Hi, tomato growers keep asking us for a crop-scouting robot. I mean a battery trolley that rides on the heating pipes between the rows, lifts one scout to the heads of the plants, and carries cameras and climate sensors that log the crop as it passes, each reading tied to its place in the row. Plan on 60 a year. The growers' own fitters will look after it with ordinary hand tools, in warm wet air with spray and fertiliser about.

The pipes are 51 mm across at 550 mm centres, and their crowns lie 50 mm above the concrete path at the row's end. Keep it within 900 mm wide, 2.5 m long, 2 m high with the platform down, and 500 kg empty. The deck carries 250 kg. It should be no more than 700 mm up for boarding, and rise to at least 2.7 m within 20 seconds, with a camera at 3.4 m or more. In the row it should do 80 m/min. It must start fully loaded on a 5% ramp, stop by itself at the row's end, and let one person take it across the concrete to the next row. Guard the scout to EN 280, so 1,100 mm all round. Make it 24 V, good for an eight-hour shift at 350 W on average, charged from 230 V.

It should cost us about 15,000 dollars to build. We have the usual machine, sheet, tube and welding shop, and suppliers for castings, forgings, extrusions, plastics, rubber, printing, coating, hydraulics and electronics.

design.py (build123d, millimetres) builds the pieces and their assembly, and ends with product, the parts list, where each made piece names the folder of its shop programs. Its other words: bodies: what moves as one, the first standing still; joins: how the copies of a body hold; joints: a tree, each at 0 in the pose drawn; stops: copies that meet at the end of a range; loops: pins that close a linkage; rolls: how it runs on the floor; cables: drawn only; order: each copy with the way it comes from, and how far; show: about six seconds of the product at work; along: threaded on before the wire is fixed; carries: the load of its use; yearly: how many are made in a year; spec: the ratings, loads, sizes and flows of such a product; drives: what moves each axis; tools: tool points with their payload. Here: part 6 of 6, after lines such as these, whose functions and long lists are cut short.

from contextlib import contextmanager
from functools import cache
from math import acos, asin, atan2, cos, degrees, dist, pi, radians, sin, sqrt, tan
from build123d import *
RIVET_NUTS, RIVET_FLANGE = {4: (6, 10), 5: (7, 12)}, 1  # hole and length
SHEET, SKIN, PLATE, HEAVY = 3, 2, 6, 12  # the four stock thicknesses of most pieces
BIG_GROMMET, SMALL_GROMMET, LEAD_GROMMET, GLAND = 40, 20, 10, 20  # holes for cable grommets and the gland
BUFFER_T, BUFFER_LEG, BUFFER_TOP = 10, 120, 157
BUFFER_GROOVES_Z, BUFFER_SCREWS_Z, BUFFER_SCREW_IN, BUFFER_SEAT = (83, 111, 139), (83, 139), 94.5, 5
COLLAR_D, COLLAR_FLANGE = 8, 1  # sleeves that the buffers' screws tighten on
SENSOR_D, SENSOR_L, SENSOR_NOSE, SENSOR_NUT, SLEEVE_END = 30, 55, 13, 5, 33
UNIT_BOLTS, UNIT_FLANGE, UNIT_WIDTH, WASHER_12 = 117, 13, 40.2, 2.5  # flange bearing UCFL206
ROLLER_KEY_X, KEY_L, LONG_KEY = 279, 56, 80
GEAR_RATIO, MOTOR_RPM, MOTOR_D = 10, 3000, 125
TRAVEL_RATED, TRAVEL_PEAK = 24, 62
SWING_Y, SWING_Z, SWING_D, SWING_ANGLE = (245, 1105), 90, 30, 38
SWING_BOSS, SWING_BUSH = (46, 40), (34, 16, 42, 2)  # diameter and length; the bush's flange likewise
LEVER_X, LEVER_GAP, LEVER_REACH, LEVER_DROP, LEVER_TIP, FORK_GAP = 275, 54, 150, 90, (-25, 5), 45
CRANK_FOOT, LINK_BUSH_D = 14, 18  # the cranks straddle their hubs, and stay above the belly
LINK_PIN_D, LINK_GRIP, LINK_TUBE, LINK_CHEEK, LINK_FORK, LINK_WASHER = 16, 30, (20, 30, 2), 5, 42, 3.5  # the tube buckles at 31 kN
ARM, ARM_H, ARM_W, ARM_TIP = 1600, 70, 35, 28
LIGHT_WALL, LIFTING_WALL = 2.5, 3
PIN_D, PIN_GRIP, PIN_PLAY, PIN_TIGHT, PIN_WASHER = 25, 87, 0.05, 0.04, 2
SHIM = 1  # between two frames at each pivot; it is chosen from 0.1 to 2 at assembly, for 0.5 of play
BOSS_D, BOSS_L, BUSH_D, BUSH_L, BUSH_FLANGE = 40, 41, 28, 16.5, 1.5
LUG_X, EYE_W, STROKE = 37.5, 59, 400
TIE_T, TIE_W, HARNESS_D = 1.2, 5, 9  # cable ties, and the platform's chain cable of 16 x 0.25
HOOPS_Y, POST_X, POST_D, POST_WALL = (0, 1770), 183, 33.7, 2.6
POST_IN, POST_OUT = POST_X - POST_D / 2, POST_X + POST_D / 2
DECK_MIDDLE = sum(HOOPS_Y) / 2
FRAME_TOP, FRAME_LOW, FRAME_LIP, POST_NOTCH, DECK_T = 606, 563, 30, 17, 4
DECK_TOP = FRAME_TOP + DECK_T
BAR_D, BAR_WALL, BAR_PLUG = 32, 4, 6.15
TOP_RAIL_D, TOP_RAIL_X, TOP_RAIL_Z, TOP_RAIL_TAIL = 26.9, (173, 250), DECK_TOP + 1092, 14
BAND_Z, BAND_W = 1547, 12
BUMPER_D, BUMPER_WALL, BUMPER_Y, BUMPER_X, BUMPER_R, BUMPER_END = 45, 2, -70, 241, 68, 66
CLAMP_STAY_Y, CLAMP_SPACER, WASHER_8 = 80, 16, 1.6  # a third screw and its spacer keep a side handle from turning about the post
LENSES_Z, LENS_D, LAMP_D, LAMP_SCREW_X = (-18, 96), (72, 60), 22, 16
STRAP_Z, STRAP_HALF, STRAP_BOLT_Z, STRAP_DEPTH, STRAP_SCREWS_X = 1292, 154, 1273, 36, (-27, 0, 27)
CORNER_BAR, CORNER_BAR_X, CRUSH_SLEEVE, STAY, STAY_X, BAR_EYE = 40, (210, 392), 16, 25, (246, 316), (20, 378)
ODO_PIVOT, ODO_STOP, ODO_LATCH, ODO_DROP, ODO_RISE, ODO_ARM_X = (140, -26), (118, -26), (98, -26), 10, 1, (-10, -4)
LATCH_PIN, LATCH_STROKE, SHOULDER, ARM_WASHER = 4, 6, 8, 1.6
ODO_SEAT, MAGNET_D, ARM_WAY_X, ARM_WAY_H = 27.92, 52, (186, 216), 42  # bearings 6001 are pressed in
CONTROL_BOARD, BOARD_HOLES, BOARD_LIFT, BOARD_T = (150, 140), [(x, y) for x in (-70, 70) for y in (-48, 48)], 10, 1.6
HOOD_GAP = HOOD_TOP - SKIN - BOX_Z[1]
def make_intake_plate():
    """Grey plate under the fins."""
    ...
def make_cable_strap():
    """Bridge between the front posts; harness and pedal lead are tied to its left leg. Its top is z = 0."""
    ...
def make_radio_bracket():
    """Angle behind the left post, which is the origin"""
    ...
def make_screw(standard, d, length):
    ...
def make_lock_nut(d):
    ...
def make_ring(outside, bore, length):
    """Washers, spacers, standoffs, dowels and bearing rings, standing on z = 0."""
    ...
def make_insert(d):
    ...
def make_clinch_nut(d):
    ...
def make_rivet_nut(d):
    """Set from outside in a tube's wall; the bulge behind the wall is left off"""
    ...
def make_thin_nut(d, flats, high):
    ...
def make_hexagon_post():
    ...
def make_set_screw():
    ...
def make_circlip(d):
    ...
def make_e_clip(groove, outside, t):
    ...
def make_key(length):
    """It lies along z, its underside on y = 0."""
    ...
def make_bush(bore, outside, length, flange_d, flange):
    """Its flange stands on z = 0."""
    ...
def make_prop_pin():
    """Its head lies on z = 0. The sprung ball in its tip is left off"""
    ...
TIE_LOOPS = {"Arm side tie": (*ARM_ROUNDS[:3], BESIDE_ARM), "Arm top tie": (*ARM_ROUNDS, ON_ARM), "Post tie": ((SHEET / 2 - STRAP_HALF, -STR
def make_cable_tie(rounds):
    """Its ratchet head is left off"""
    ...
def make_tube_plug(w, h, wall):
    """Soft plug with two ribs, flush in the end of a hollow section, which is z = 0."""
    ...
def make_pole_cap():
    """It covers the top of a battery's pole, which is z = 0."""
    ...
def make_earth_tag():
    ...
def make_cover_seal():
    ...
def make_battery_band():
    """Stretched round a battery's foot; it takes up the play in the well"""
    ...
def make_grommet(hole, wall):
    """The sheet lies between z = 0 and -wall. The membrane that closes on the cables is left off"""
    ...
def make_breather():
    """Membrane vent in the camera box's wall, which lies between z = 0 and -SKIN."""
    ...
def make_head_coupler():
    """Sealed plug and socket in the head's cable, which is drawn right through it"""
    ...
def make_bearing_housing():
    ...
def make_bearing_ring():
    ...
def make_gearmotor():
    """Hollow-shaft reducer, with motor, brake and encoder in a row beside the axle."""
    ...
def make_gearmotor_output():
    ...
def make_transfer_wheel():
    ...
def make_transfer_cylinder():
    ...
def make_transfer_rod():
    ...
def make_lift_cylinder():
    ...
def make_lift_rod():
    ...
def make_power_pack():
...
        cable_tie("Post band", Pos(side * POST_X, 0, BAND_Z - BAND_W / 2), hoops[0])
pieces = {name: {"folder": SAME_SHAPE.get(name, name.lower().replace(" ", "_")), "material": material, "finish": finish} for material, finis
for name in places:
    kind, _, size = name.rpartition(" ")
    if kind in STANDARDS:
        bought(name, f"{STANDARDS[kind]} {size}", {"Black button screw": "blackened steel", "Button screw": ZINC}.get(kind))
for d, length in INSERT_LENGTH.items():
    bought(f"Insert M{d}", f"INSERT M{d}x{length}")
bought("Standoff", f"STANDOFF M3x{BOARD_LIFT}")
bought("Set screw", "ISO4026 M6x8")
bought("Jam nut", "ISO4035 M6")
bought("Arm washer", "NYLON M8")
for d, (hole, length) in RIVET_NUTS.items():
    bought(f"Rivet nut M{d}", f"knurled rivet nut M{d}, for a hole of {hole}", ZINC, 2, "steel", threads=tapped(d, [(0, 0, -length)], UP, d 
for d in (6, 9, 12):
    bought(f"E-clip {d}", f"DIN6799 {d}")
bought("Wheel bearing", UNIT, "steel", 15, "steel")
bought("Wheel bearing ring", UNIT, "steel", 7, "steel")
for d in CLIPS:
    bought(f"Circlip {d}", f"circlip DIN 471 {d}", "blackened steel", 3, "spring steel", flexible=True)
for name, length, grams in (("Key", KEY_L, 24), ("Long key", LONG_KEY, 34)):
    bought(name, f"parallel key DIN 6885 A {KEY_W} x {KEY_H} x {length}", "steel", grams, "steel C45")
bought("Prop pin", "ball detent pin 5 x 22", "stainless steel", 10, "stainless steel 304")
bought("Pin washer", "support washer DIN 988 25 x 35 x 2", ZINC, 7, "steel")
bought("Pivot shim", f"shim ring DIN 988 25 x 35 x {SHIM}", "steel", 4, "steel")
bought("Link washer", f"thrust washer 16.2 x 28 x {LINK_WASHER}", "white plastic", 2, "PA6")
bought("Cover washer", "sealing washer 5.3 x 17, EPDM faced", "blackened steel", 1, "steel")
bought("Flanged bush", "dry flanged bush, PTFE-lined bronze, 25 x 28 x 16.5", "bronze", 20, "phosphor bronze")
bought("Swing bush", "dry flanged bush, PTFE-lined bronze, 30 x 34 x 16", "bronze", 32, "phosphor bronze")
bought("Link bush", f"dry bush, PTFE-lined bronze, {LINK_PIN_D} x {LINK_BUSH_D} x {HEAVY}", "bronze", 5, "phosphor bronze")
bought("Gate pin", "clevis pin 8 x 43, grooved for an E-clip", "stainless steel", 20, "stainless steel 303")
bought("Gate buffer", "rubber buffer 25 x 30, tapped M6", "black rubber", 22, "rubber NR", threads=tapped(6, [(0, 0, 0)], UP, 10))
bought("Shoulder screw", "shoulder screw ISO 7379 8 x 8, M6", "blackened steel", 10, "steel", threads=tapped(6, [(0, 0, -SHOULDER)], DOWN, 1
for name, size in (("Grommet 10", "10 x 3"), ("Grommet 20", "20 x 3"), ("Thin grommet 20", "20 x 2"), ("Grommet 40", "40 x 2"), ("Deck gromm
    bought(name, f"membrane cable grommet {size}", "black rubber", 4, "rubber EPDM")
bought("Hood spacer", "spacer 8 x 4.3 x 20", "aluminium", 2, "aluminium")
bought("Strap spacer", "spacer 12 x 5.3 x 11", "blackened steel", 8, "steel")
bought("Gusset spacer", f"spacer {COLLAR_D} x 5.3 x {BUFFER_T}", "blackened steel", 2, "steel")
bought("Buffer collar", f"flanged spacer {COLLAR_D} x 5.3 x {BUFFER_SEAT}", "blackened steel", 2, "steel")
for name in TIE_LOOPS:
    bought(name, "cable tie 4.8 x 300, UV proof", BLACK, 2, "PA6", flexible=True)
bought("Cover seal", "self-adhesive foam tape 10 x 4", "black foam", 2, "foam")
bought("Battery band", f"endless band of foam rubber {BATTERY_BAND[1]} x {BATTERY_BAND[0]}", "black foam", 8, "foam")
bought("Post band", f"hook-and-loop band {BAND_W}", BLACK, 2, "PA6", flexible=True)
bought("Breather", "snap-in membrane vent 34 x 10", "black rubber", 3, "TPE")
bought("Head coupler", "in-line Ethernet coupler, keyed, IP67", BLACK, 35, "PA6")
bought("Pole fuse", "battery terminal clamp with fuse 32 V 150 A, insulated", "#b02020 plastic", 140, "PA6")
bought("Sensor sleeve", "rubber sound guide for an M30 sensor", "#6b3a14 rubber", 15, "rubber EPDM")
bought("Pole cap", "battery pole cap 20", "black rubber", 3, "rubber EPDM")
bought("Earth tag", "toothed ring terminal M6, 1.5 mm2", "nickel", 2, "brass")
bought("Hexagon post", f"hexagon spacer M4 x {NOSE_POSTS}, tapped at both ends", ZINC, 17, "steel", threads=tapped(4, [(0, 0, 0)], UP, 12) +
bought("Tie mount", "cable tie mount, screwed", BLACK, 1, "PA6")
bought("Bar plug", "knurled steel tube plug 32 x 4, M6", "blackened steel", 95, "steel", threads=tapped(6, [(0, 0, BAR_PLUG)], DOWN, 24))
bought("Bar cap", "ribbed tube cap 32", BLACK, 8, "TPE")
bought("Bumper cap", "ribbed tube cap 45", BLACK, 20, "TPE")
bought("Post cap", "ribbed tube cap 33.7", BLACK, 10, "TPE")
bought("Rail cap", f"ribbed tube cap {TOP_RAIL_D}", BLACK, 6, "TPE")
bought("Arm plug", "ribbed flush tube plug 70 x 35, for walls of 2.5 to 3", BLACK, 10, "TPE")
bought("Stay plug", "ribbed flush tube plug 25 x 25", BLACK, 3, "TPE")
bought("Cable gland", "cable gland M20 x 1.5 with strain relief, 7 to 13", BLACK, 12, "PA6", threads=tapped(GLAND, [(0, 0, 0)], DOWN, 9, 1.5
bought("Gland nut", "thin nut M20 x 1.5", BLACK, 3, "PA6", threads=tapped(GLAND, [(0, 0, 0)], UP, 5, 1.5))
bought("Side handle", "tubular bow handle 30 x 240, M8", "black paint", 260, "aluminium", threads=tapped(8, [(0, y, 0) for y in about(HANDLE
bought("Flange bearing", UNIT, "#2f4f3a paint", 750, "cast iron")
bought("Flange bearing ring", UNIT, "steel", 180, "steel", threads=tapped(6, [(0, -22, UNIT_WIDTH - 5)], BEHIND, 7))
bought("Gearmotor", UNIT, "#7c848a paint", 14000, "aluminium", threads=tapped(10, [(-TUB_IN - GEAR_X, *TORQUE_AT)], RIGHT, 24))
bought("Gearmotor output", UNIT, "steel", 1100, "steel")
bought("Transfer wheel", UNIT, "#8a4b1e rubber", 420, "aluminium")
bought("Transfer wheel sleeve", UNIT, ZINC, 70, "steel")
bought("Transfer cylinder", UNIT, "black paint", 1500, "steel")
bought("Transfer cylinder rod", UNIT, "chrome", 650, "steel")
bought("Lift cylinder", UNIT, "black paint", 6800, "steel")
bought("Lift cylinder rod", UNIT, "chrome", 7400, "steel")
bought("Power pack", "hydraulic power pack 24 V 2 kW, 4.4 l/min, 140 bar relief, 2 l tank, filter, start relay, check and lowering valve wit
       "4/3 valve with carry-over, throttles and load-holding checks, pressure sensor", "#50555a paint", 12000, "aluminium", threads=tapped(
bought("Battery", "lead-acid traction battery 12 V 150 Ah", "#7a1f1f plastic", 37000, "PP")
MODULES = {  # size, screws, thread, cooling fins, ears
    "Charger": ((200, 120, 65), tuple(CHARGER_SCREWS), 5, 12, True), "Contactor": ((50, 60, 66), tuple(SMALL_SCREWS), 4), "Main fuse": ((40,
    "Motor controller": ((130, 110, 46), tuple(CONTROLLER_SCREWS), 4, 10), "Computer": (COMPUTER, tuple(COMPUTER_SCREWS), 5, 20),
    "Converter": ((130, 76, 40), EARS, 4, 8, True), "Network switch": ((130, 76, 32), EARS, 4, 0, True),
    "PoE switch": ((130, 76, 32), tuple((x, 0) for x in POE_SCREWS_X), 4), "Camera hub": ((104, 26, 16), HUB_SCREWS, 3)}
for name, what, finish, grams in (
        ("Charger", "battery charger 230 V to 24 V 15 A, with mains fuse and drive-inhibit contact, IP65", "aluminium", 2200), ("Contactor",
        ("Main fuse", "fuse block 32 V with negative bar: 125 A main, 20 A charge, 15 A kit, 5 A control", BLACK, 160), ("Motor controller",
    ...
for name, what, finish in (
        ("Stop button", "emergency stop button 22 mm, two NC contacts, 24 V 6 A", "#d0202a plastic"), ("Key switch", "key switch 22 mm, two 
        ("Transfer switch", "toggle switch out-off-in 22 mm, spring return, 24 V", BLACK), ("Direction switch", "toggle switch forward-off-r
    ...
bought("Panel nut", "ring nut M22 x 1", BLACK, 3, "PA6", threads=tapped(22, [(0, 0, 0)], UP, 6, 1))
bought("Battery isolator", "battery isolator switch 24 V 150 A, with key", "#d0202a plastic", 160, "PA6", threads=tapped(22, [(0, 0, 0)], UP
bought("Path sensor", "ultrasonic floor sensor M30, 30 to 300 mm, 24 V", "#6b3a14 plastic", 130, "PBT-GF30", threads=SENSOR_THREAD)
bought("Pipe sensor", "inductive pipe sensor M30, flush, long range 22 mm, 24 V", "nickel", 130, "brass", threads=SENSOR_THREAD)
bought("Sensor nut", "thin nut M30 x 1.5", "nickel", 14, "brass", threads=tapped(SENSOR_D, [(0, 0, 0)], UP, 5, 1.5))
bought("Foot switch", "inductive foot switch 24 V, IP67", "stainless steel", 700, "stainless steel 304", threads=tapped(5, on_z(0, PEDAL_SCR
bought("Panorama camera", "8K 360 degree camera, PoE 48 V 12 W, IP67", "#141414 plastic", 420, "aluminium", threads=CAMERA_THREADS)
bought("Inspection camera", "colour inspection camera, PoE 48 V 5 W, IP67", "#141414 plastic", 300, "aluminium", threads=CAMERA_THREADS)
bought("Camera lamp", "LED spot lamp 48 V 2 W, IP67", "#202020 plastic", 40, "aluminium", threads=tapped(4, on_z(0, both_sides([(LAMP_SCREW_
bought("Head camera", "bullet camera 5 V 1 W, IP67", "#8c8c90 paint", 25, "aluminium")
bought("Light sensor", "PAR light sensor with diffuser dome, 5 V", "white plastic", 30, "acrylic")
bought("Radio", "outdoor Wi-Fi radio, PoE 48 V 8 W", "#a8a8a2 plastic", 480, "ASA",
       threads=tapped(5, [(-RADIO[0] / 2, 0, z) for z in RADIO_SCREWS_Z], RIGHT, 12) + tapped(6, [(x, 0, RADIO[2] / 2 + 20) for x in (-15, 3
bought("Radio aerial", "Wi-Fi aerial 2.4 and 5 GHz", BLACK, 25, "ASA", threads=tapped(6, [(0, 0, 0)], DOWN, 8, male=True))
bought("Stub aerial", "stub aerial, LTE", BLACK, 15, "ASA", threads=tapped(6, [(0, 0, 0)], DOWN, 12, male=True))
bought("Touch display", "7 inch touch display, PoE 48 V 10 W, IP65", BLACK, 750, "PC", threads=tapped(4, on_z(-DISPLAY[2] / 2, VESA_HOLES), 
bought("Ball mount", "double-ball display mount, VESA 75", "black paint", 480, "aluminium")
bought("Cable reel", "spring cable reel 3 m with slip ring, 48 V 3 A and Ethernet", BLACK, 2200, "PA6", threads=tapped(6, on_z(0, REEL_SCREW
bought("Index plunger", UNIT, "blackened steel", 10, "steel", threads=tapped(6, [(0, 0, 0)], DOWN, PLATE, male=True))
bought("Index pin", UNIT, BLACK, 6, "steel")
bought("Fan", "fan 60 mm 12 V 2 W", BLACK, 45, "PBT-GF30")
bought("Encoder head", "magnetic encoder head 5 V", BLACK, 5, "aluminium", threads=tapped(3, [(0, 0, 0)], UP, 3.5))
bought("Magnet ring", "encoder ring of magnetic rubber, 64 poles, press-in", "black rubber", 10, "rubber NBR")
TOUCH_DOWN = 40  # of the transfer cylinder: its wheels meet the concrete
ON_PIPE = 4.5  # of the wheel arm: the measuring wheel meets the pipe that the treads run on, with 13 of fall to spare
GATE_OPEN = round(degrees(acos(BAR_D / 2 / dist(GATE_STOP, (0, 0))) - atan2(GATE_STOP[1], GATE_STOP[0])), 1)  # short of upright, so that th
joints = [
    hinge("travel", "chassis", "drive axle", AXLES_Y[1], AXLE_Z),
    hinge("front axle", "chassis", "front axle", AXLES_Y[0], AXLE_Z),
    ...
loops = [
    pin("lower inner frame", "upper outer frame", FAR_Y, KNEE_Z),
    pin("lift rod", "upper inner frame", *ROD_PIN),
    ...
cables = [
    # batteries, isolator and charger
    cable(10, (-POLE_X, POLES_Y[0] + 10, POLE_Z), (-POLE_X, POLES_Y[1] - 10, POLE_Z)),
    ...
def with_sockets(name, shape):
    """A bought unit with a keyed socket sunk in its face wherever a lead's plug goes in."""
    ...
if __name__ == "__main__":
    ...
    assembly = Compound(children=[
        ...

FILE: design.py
        places["Intake plate"][0] * make_intake_plate(),  # Intake plate-1
        places["Cable strap"][0] * make_cable_strap(),  # Cable strap-1
        places["Radio bracket"][0] * make_radio_bracket(),  # Radio bracket-1
        *[at * make_clinch_nut(5) for at in places["Clinch nut M5"]],  # Clinch nut M5
        *[at * make_bush(SWING_D + 0.05, *SWING_BUSH) for at in places["Swing bush"]],  # Swing bush
        *[at * make_grommet(SMALL_GROMMET, SHEET) for at in places["Grommet 20"]],  # Grommet 20
        places["Gearmotor"][0] * with_sockets("Gearmotor", make_gearmotor()),  # Gearmotor-1
        places["Gearmotor output"][0] * make_gearmotor_output(),  # Gearmotor output-1
        places["Thread locked bolt M10x25"][0] * make_screw("ISO4017", 10, 25),  # Thread locked bolt M10x25-1
        *[at * make_bearing_housing() for at in places["Flange bearing"]],  # Flange bearing
        *[at * make_bearing_ring() for at in places["Flange bearing ring"]],  # Flange bearing ring
        *[at * make_ring(24, 13, WASHER_12) for at in places["Washer M12"]],  # Washer M12
        *[at * make_screw("ISO4017", 12, 35) for at in places["Hex bolt M12x35"]],  # Hex bolt M12x35
        *[at * make_lock_nut(12) for at in places["Lock nut M12"]],  # Lock nut M12
        *[at * make_set_screw() for at in places["Set screw"]],  # Set screw
        *[at * make_key(KEY_L) for at in places["Key"]],  # Key
        *[at * make_circlip(30) for at in places["Circlip 30"]],  # Circlip 30
        places["Transfer cylinder"][0] * with_sockets("Transfer cylinder", make_transfer_cylinder()),  # Transfer cylinder-1
        places["Transfer cylinder rod"][0] * make_transfer_rod(),  # Transfer cylinder rod-1
        *[at * make_e_clip(12, 23, 1.3) for at in places["E-clip 12"]],  # E-clip 12
        *[at * make_key(LONG_KEY) for at in places["Long key"]],  # Long key
        *[at * make_transfer_wheel() for at in places["Transfer wheel"]],  # Transfer wheel
        *[at * make_ring(20, 12.2, FORK_GAP) for at in places["Transfer wheel sleeve"]],  # Transfer wheel sleeve
        *[at * make_screw("ISO4017", 12, 80) for at in places["Hex bolt M12x80"]],  # Hex bolt M12x80
        *[at * make_ring(28, 16.2, LINK_WASHER) for at in places["Link washer"]],  # Link washer
        *[at * make_ring(LINK_BUSH_D, LINK_PIN_D + 0.02, HEAVY) for at in places["Link bush"]],  # Link bush
        places["Power pack"][0] * with_sockets("Power pack", make_power_pack()),  # Power pack-1
        *[at * make_screw("ISO7380", 8, 16) for at in places["Button screw M8x16"]],  # Button screw M8x16
        places["Charger"][0] * with_sockets("Charger", make_module(*MODULES["Charger"])),  # Charger-1
        *[at * make_screw("ISO7380", 5, 10) for at in places["Button screw M5x10"]],  # Button screw M5x10
        *[at * make_ring(4.2, 3, BOARD_LIFT) for at in places["Standoff"]],  # Standoff
        *[at * make_clinch_nut(4) for at in places["Clinch nut M4"]],  # Clinch nut M4
        *[at * make_grommet(BIG_GROMMET, SKIN) for at in places["Grommet 40"]],  # Grommet 40
        places["Contactor"][0] * with_sockets("Contactor", make_module(*MODULES["Contactor"])),  # Contactor-1
        *[at * make_screw("ISO7380", 4, 10) for at in places["Button screw M4x10"]],  # Button screw M4x10
        places["Main fuse"][0] * with_sockets("Main fuse", make_module(*MODULES["Main fuse"])),  # Main fuse-1
        places["Motor controller"][0] * with_sockets("Motor controller", make_module(*MODULES["Motor controller"])),  # Motor controller-1
        *[at * make_screw("ISO7380", 3, 6) for at in places["Button screw M3x6"]],  # Button screw M3x6
        *[at * make_screw("ISO7380", 5, 8) for at in places["Button screw M5x8"]],  # Button screw M5x8
        *[at * make_panel_device(STOP_HEAD) for at in places["Stop button"]],  # Stop button
        *[at * make_thin_nut(22, 27, 6) for at in places["Panel nut"]],  # Panel nut
        places["Key switch"][0] * make_panel_device(KEY_HEAD),  # Key switch-1
        places["Battery isolator"][0] * make_isolator(),  # Battery isolator-1
        places["Transfer switch"][0] * make_panel_device(LEVER_HEAD),  # Transfer switch-1
        places["Lowering knob"][0] * make_panel_device(PULL_HEAD),  # Lowering knob-1
        places["Charging inlet"][0] * make_panel_device(SOCKET_HEAD),  # Charging inlet-1
        places["Earth tag"][0] * make_earth_tag(),  # Earth tag-1
        places["Earth bolt M6x12"][0] * make_screw("ISO4017", 6, 12),  # Earth bolt M6x12-1
        *[at * make_lock_nut(6) for at in places["Lock nut M6"]],  # Lock nut M6
        *[at * make_battery() for at in places["Battery"]],  # Battery
        *[at * make_battery_band() for at in places["Battery band"]],  # Battery band
        *[at * make_pole_cap() for at in places["Pole cap"]],  # Pole cap
        places["Pole fuse"][0] * make_pole_fuse(),  # Pole fuse-1
        *[at * make_tube_plug(ARM_W, ARM_H, LIGHT_WALL) for at in places["Arm plug"]],  # Arm plug
        *[at * make_bush(PIN_D + 0.04, BUSH_D, BUSH_L, 35, BUSH_FLANGE) for at in places["Flanged bush"]],  # Flanged bush
        *[at * make_ring(35, PIN_D + 0.1, PIN_WASHER) for at in places["Pin washer"]],  # Pin washer
        *[at * make_ring(35, PIN_D + 0.1, SHIM) for at in places["Pivot shim"]],  # Pivot shim
        *[at * make_circlip(25) for at in places["Circlip 25"]],  # Circlip 25
        places["Lift cylinder"][0] * with_sockets("Lift cylinder", make_lift_cylinder()),  # Lift cylinder-1
        places["Lift cylinder rod"][0] * make_lift_rod(),  # Lift cylinder rod-1
        *[at * make_tube_cap(POST_D, POST_WALL, 3) for at in places["Post cap"]],  # Post cap
        *[at * make_tube_cap(TOP_RAIL_D, POST_WALL, 3) for at in places["Rail cap"]],  # Rail cap
        places["Foot switch"][0] * with_sockets("Foot switch", make_foot_switch()),  # Foot switch-1
        *[at * make_screw("ISO7380", 5, 12) for at in places["Button screw M5x12"]],  # Button screw M5x12
        *[at * make_screw("ISO7380", 5, 16) for at in places["Button screw M5x16"]],  # Button screw M5x16
        places["Deck grommet"][0] * make_grommet(BIG_GROMMET, DECK_T),  # Deck grommet-1
        *[at * make_screw("ISO7380", 8, 20) for at in places["Button screw M8x20"]],  # Button screw M8x20
        *[at * make_bar_plug() for at in places["Bar plug"]],  # Bar plug
        *[at * make_screw("ISO7380", 6, 50) for at in places["Black button screw M6x50"]],  # Black button screw M6x50
        *[at * make_screw("ISO7380", 6, 40) for at in places["Black button screw M6x40"]],  # Black button screw M6x40
        *[at * make_gate_pin() for at in places["Gate pin"]],  # Gate pin
        *[at * make_e_clip(6, 12, 0.7) for at in places["E-clip 6"]],  # E-clip 6
        *[at * make_gate_buffer() for at in places["Gate buffer"]],  # Gate buffer
        *[at * make_tube_cap(BAR_D, BAR_WALL, 2) for at in places["Bar cap"]],  # Bar cap
        *[at * make_panel_device(LEVER_HEAD) for at in places["Lift switch"]],  # Lift switch
        places["Direction switch"][0] * make_panel_device(LEVER_HEAD),  # Direction switch-1
        places["Harness socket"][0] * make_panel_device(PLUG_HEAD),  # Harness socket-1
        places["Horn button"][0] * make_panel_device(HORN_HEAD),  # Horn button-1
        places["Speed knob"][0] * make_panel_device(KNOB_HEAD),  # Speed knob-1
        places["Charge gauge"][0] * make_panel_device(GAUGE_HEAD),  # Charge gauge-1
        places["Service socket"][0] * make_panel_device(SOCKET_HEAD),  # Service socket-1
        places["Tilt buzzer"][0] * make_panel_device(SOUNDER_HEAD),  # Tilt buzzer-1
        *[at * make_grommet(SMALL_GROMMET, SKIN) for at in places["Thin grommet 20"]],  # Thin grommet 20
        *[at * make_screw("ISO7380", 4, 8) for at in places["Black button screw M4x8"]],  # Black button screw M4x8
        *[at * make_clinch_nut(6) for at in places["Clinch nut M6"]],  # Clinch nut M6
        places["Path sensor"][0] * make_barrel_sensor(),  # Path sensor-1
        *[at * make_thin_nut(SENSOR_D, 36, SENSOR_NUT) for at in places["Sensor nut"]],  # Sensor nut
        *[at * make_barrel_sensor() for at in places["Pipe sensor"]],  # Pipe sensor
        places["Sensor sleeve"][0] * make_sensor_sleeve(),  # Sensor sleeve-1
        *[at * make_screw("ISO7380", 8, 18) for at in places["Button screw M8x18"]],  # Button screw M8x18
        *[at * make_lock_nut(8) for at in places["Lock nut M8"]],  # Lock nut M8
        *[at * make_screw("ISO7380", 5, 10) for at in places["Black button screw M5x10"]],  # Black button screw M5x10
        *[at * make_screw("ISO7380", 8, 12) for at in places["Button screw M8x12"]],  # Button screw M8x12
        *[at * make_bush(5.3, COLLAR_D, BUFFER_SEAT + COLLAR_FLANGE, 12, COLLAR_FLANGE) for at in places["Buffer collar"]],  # Buffer collar
        *[at * make_screw("ISO7380", 5, 12) for at in places["Black button screw M5x12"]],  # Black button screw M5x12
        places["Prop pin"][0] * make_prop_pin(),  # Prop pin-1
        *[at * make_tube_plug(STAY, STAY, SKIN) for at in places["Stay plug"]],  # Stay plug
        *[at * make_screw("ISO7380", 8, 50) for at in places["Button screw M8x50"]],  # Button screw M8x50
        *[at * make_screw("ISO7380", 8, 50) for at in places["Black button screw M8x50"]],  # Black button screw M8x50
        *[at * make_ring(COLLAR_D, 5.3, BUFFER_T) for at in places["Gusset spacer"]],  # Gusset spacer
        *[at * make_screw("ISO7380", 6, 25) for at in places["Black button screw M6x25"]],  # Black button screw M6x25
        *[at * make_screw("ISO7380", 5, 22) for at in places["Black button screw M5x22"]],  # Black button screw M5x22
        places["Cover seal"][0] * make_cover_seal(),  # Cover seal-1
        places["Circlip 40"][0] * make_circlip(40),  # Circlip 40-1
        places["Kit switch"][0] * make_panel_device(ROCKER_HEAD),  # Kit switch-1
        *[at * make_grommet(LEAD_GROMMET, SHEET) for at in places["Grommet 10"]],  # Grommet 10
        places["Computer"][0] * with_sockets("Computer", make_module(*MODULES["Computer"])),  # Computer-1
        places["Converter"][0] * with_sockets("Converter", make_module(*MODULES["Converter"])),  # Converter-1
        *[at * make_screw("ISO7380", 4, 8) for at in places["Button screw M4x8"]],  # Button screw M4x8
        places["Network switch"][0] * with_sockets("Network switch", make_module(*MODULES["Network switch"])),  # Network switch-1
        places["Cable reel"][0] * with_sockets("Cable reel", make_cable_reel()),  # Cable reel-1
        *[at * make_screw("ISO7380", 6, 12) for at in places["Button screw M6x12"]],  # Button screw M6x12
        places["Stub aerial"][0] * make_aerial(18, 20, 12),  # Stub aerial-1
        *[at * make_screw("ISO7380", 6, 10) for at in places["Button screw M6x10"]],  # Button screw M6x10
        *[at * make_insert(4) for at in places["Insert M4"]],  # Insert M4
        *[at * make_insert(3) for at in places["Insert M3"]],  # Insert M3
        places["Fan"][0] * make_fan(),  # Fan-1
        *[at * make_screw("ISO7380", 3, 20) for at in places["Button screw M3x20"]],  # Button screw M3x20
        *[at * make_ring(17, 5.3, 1) for at in places["Cover washer"]],  # Cover washer
        *[at * make_screw("ISO4762", 5, 16) for at in places["Cap screw M5x16"]],  # Cap screw M5x16
        *[at * make_screw("ISO7380", 4, 16) for at in places["Button screw M4x16"]],  # Button screw M4x16
        places["Encoder head"][0] * make_ring(14, 3, 3.5),  # Encoder head-1
        places["Washer M3"][0] * make_ring(7, 3.2, 0.5),  # Washer M3-1
        places["Button screw M3x10"][0] * make_screw("ISO7380", 3, 10),  # Button screw M3x10-1
        places["Button screw M6x16"][0] * make_screw("ISO7380", 6, 16),  # Button screw M6x16-1
        *[at * make_ring(28, 17.2, 8) for at in places["Wheel bearing"]],  # Wheel bearing
        *[at * make_ring(17.1, 12, 8) for at in places["Wheel bearing ring"]],  # Wheel bearing ring
        places["Magnet ring"][0] * make_ring(MAGNET_D + 0.5, 40, 3),  # Magnet ring-1
        places["E-clip 9"][0] * make_e_clip(9, 18.5, 1.1),  # E-clip 9-1
        *[at * make_ring(16, 8.4, ARM_WASHER) for at in places["Arm washer"]],  # Arm washer
        *[at * make_shoulder_screw() for at in places["Shoulder screw"]],  # Shoulder screw
        *[at * make_thin_nut(6, 10, 3) for at in places["Jam nut"]],  # Jam nut
        places["Index plunger"][0] * make_index_plunger(),  # Index plunger-1
        places["Index pin"][0] * make_index_pin(),  # Index pin-1
        *[at * make_tube_cap(BUMPER_D, BUMPER_WALL, 5) for at in places["Bumper cap"]],  # Bumper cap
        *[at * make_side_handle() for at in places["Side handle"]],  # Side handle
        *[at * make_screw("ISO7380", 8, 20) for at in places["Black button screw M8x20"]],  # Black button screw M8x20
        *[at * make_ring(16, 8.4, WASHER_8) for at in places["Washer M8"]],  # Washer M8
        places["Breather"][0] * make_breather(),  # Breather-1
        places["Cable gland"][0] * make_cable_gland(),  # Cable gland-1
        places["Gland nut"][0] * make_thin_nut(GLAND, 26, 5),  # Gland nut-1
        places["PoE switch"][0] * with_sockets("PoE switch", make_module(*MODULES["PoE switch"])),  # PoE switch-1
        *[at * make_ring(8, 4.3, HOOD_GAP) for at in places["Hood spacer"]],  # Hood spacer
        *[at * make_screw("ISO7380", 4, 30) for at in places["Black button screw M4x30"]],  # Black button screw M4x30
        *[at * make_lock_nut(4) for at in places["Lock nut M4"]],  # Lock nut M4
        places["Panorama camera"][0] * with_sockets("Panorama camera", make_camera(LENS_D[0], 9)),  # Panorama camera-1
        places["Inspection camera"][0] * with_sockets("Inspection camera", make_camera(LENS_D[1], 4)),  # Inspection camera-1
        places["Camera lamp"][0] * make_camera_lamp(),  # Camera lamp-1
        *[at * make_hexagon_post() for at in places["Hexagon post"]],  # Hexagon post
        *[at * make_lock_nut(5) for at in places["Lock nut M5"]],  # Lock nut M5
        *[at * make_screw("ISO7380", 4, 12) for at in places["Black button screw M4x12"]],  # Black button screw M4x12
        *[at * make_screw("ISO7380", 4, 16) for at in places["Black button screw M4x16"]],  # Black button screw M4x16
        *[at * make_rivet_nut(4) for at in places["Rivet nut M4"]],  # Rivet nut M4
        *[at * make_head_camera() for at in places["Head camera"]],  # Head camera
        places["Light sensor"][0] * make_light_sensor(),  # Light sensor-1
        places["Camera hub"][0] * with_sockets("Camera hub", make_module(*MODULES["Camera hub"])),  # Camera hub-1
        *[at * make_screw("ISO7380", 3, 12) for at in places["Button screw M3x12"]],  # Button screw M3x12
        *[at * make_screw("ISO7380", 4, 20) for at in places["Button screw M4x20"]],  # Button screw M4x20
        *[at * make_rivet_nut(5) for at in places["Rivet nut M5"]],  # Rivet nut M5
        *[at * make_tie_mount() for at in places["Tie mount"]],  # Tie mount
        *[at * make_ring(12, 5.3, POST_IN - RIVET_FLANGE - STRAP_HALF) for at in places["Strap spacer"]],  # Strap spacer
        *[at * make_screw("ISO7380", 5, 30) for at in places["Black button screw M5x30"]],  # Black button screw M5x30

        places["Radio"][0] * make_radio(),  # Radio-1
        *[at * make_aerial(17, 84, 8) for at in places["Radio aerial"]],  # Radio aerial
        *[at * make_screw("ISO7380", 5, 16) for at in places["Black button screw M5x16"]],  # Black button screw M5x16
        places["Ball mount"][0] * make_ball_mount(),  # Ball mount-1
        places["Touch display"][0] * with_sockets("Touch display", make_display()),  # Touch display-1
        *[at * make_cable_tie(TIE_LOOPS["Arm side tie"]) for at in places["Arm side tie"]],  # Arm side tie
        *[at * make_cable_tie(TIE_LOOPS["Arm top tie"]) for at in places["Arm top tie"]],  # Arm top tie
        places["Post tie"][0] * make_cable_tie(TIE_LOOPS["Post tie"]),  # Post tie-1
        *[at * make_ring(POST_D + 2 * TIE_T, POST_D, BAND_W) for at in places["Post band"]],  # Post band
        places["Head coupler"][0] * make_head_coupler(),  # Head coupler-1
    ])

product = {
    "name": "Greenhouse crop-scouting robot on a pipe-rail scissor-lift trolley",
    "yearly": 60,
    "pieces": pieces,
    "bodies": bodies,
    "joins": joins,
    "joints": joints,
    "loops": loops,
    "stops": [{"joint": "wheel arm", "at": at, "between": ["Wheel arm-1", "Shoulder screw-2"]} for at in (-ODO_DROP, ODO_RISE)]
    + [{"joint": gate, "at": at, "between": [f"Drop bar-{k}", stop]} for k, gate in enumerate(GATES, 1) for at, stop in ((0, f"Gate pin-{2 * k - 1}"), (GATE_OPEN, f"Gate buffer-{k}"))],
    "rolls": {"along": list(AHEAD), "wheels": [["front axle", "Roller flange-1"], ["travel", "Roller flange-3"]], "driven_by": "travel"},
    # The gearmotor's 10 : 1 lies inside the unit; the cylinders' "brake" is the valves that hold their oil
    "drives": [
        {"joint": "travel", "by": ["Gearmotor-1", "Gearmotor output-1"], "rated": TRAVEL_RATED, "peak": TRAVEL_PEAK, "speed": MOTOR_RPM * 6 / GEAR_RATIO, "brake": True},
        {"joint": "lift", "by": ["Lift cylinder-1", "Lift cylinder rod-1"], "rated": 38000, "peak": 43600, "speed": 23.5, "brake": True},
        {"joint": "transfer", "by": ["Transfer cylinder-1", "Transfer cylinder rod-1"], "rated": 15000, "peak": 17500, "speed": 30, "brake": True},
    ],
    "tools": [{"on": "Deck-1", "at": [0, DECK_MIDDLE, DECK_TOP], "payload_kg": 250}],
    "carries": [{"on": ["Deck-1"], "newtons": 2450}],
    "cables": cables,
    "order": order,
    "show": [
        {"move": {"transfer": TOUCH_DOWN, "right gate": GATE_OPEN}, "seconds": 0.7},
        {"move": {"transfer": 0, "right gate": 0, "wheel latch": LATCH_STROKE}, "seconds": 0.6},
        {"move": {"travel": 360, "wheel arm": -ON_PIPE, "measuring wheel": -800}, "seconds": 1.2},
        {"move": {"lift": STROKE}, "seconds": 2},
        {"move": {"travel": 600, "measuring wheel": -1330}, "seconds": 1},
        {"move": {"lift": 0}, "seconds": 1.5},
    ],
    "spec": {"grams": 395000, "size": [794, None, 1742], "volts": 24, "watts": 350, "run_hours": 8},
}
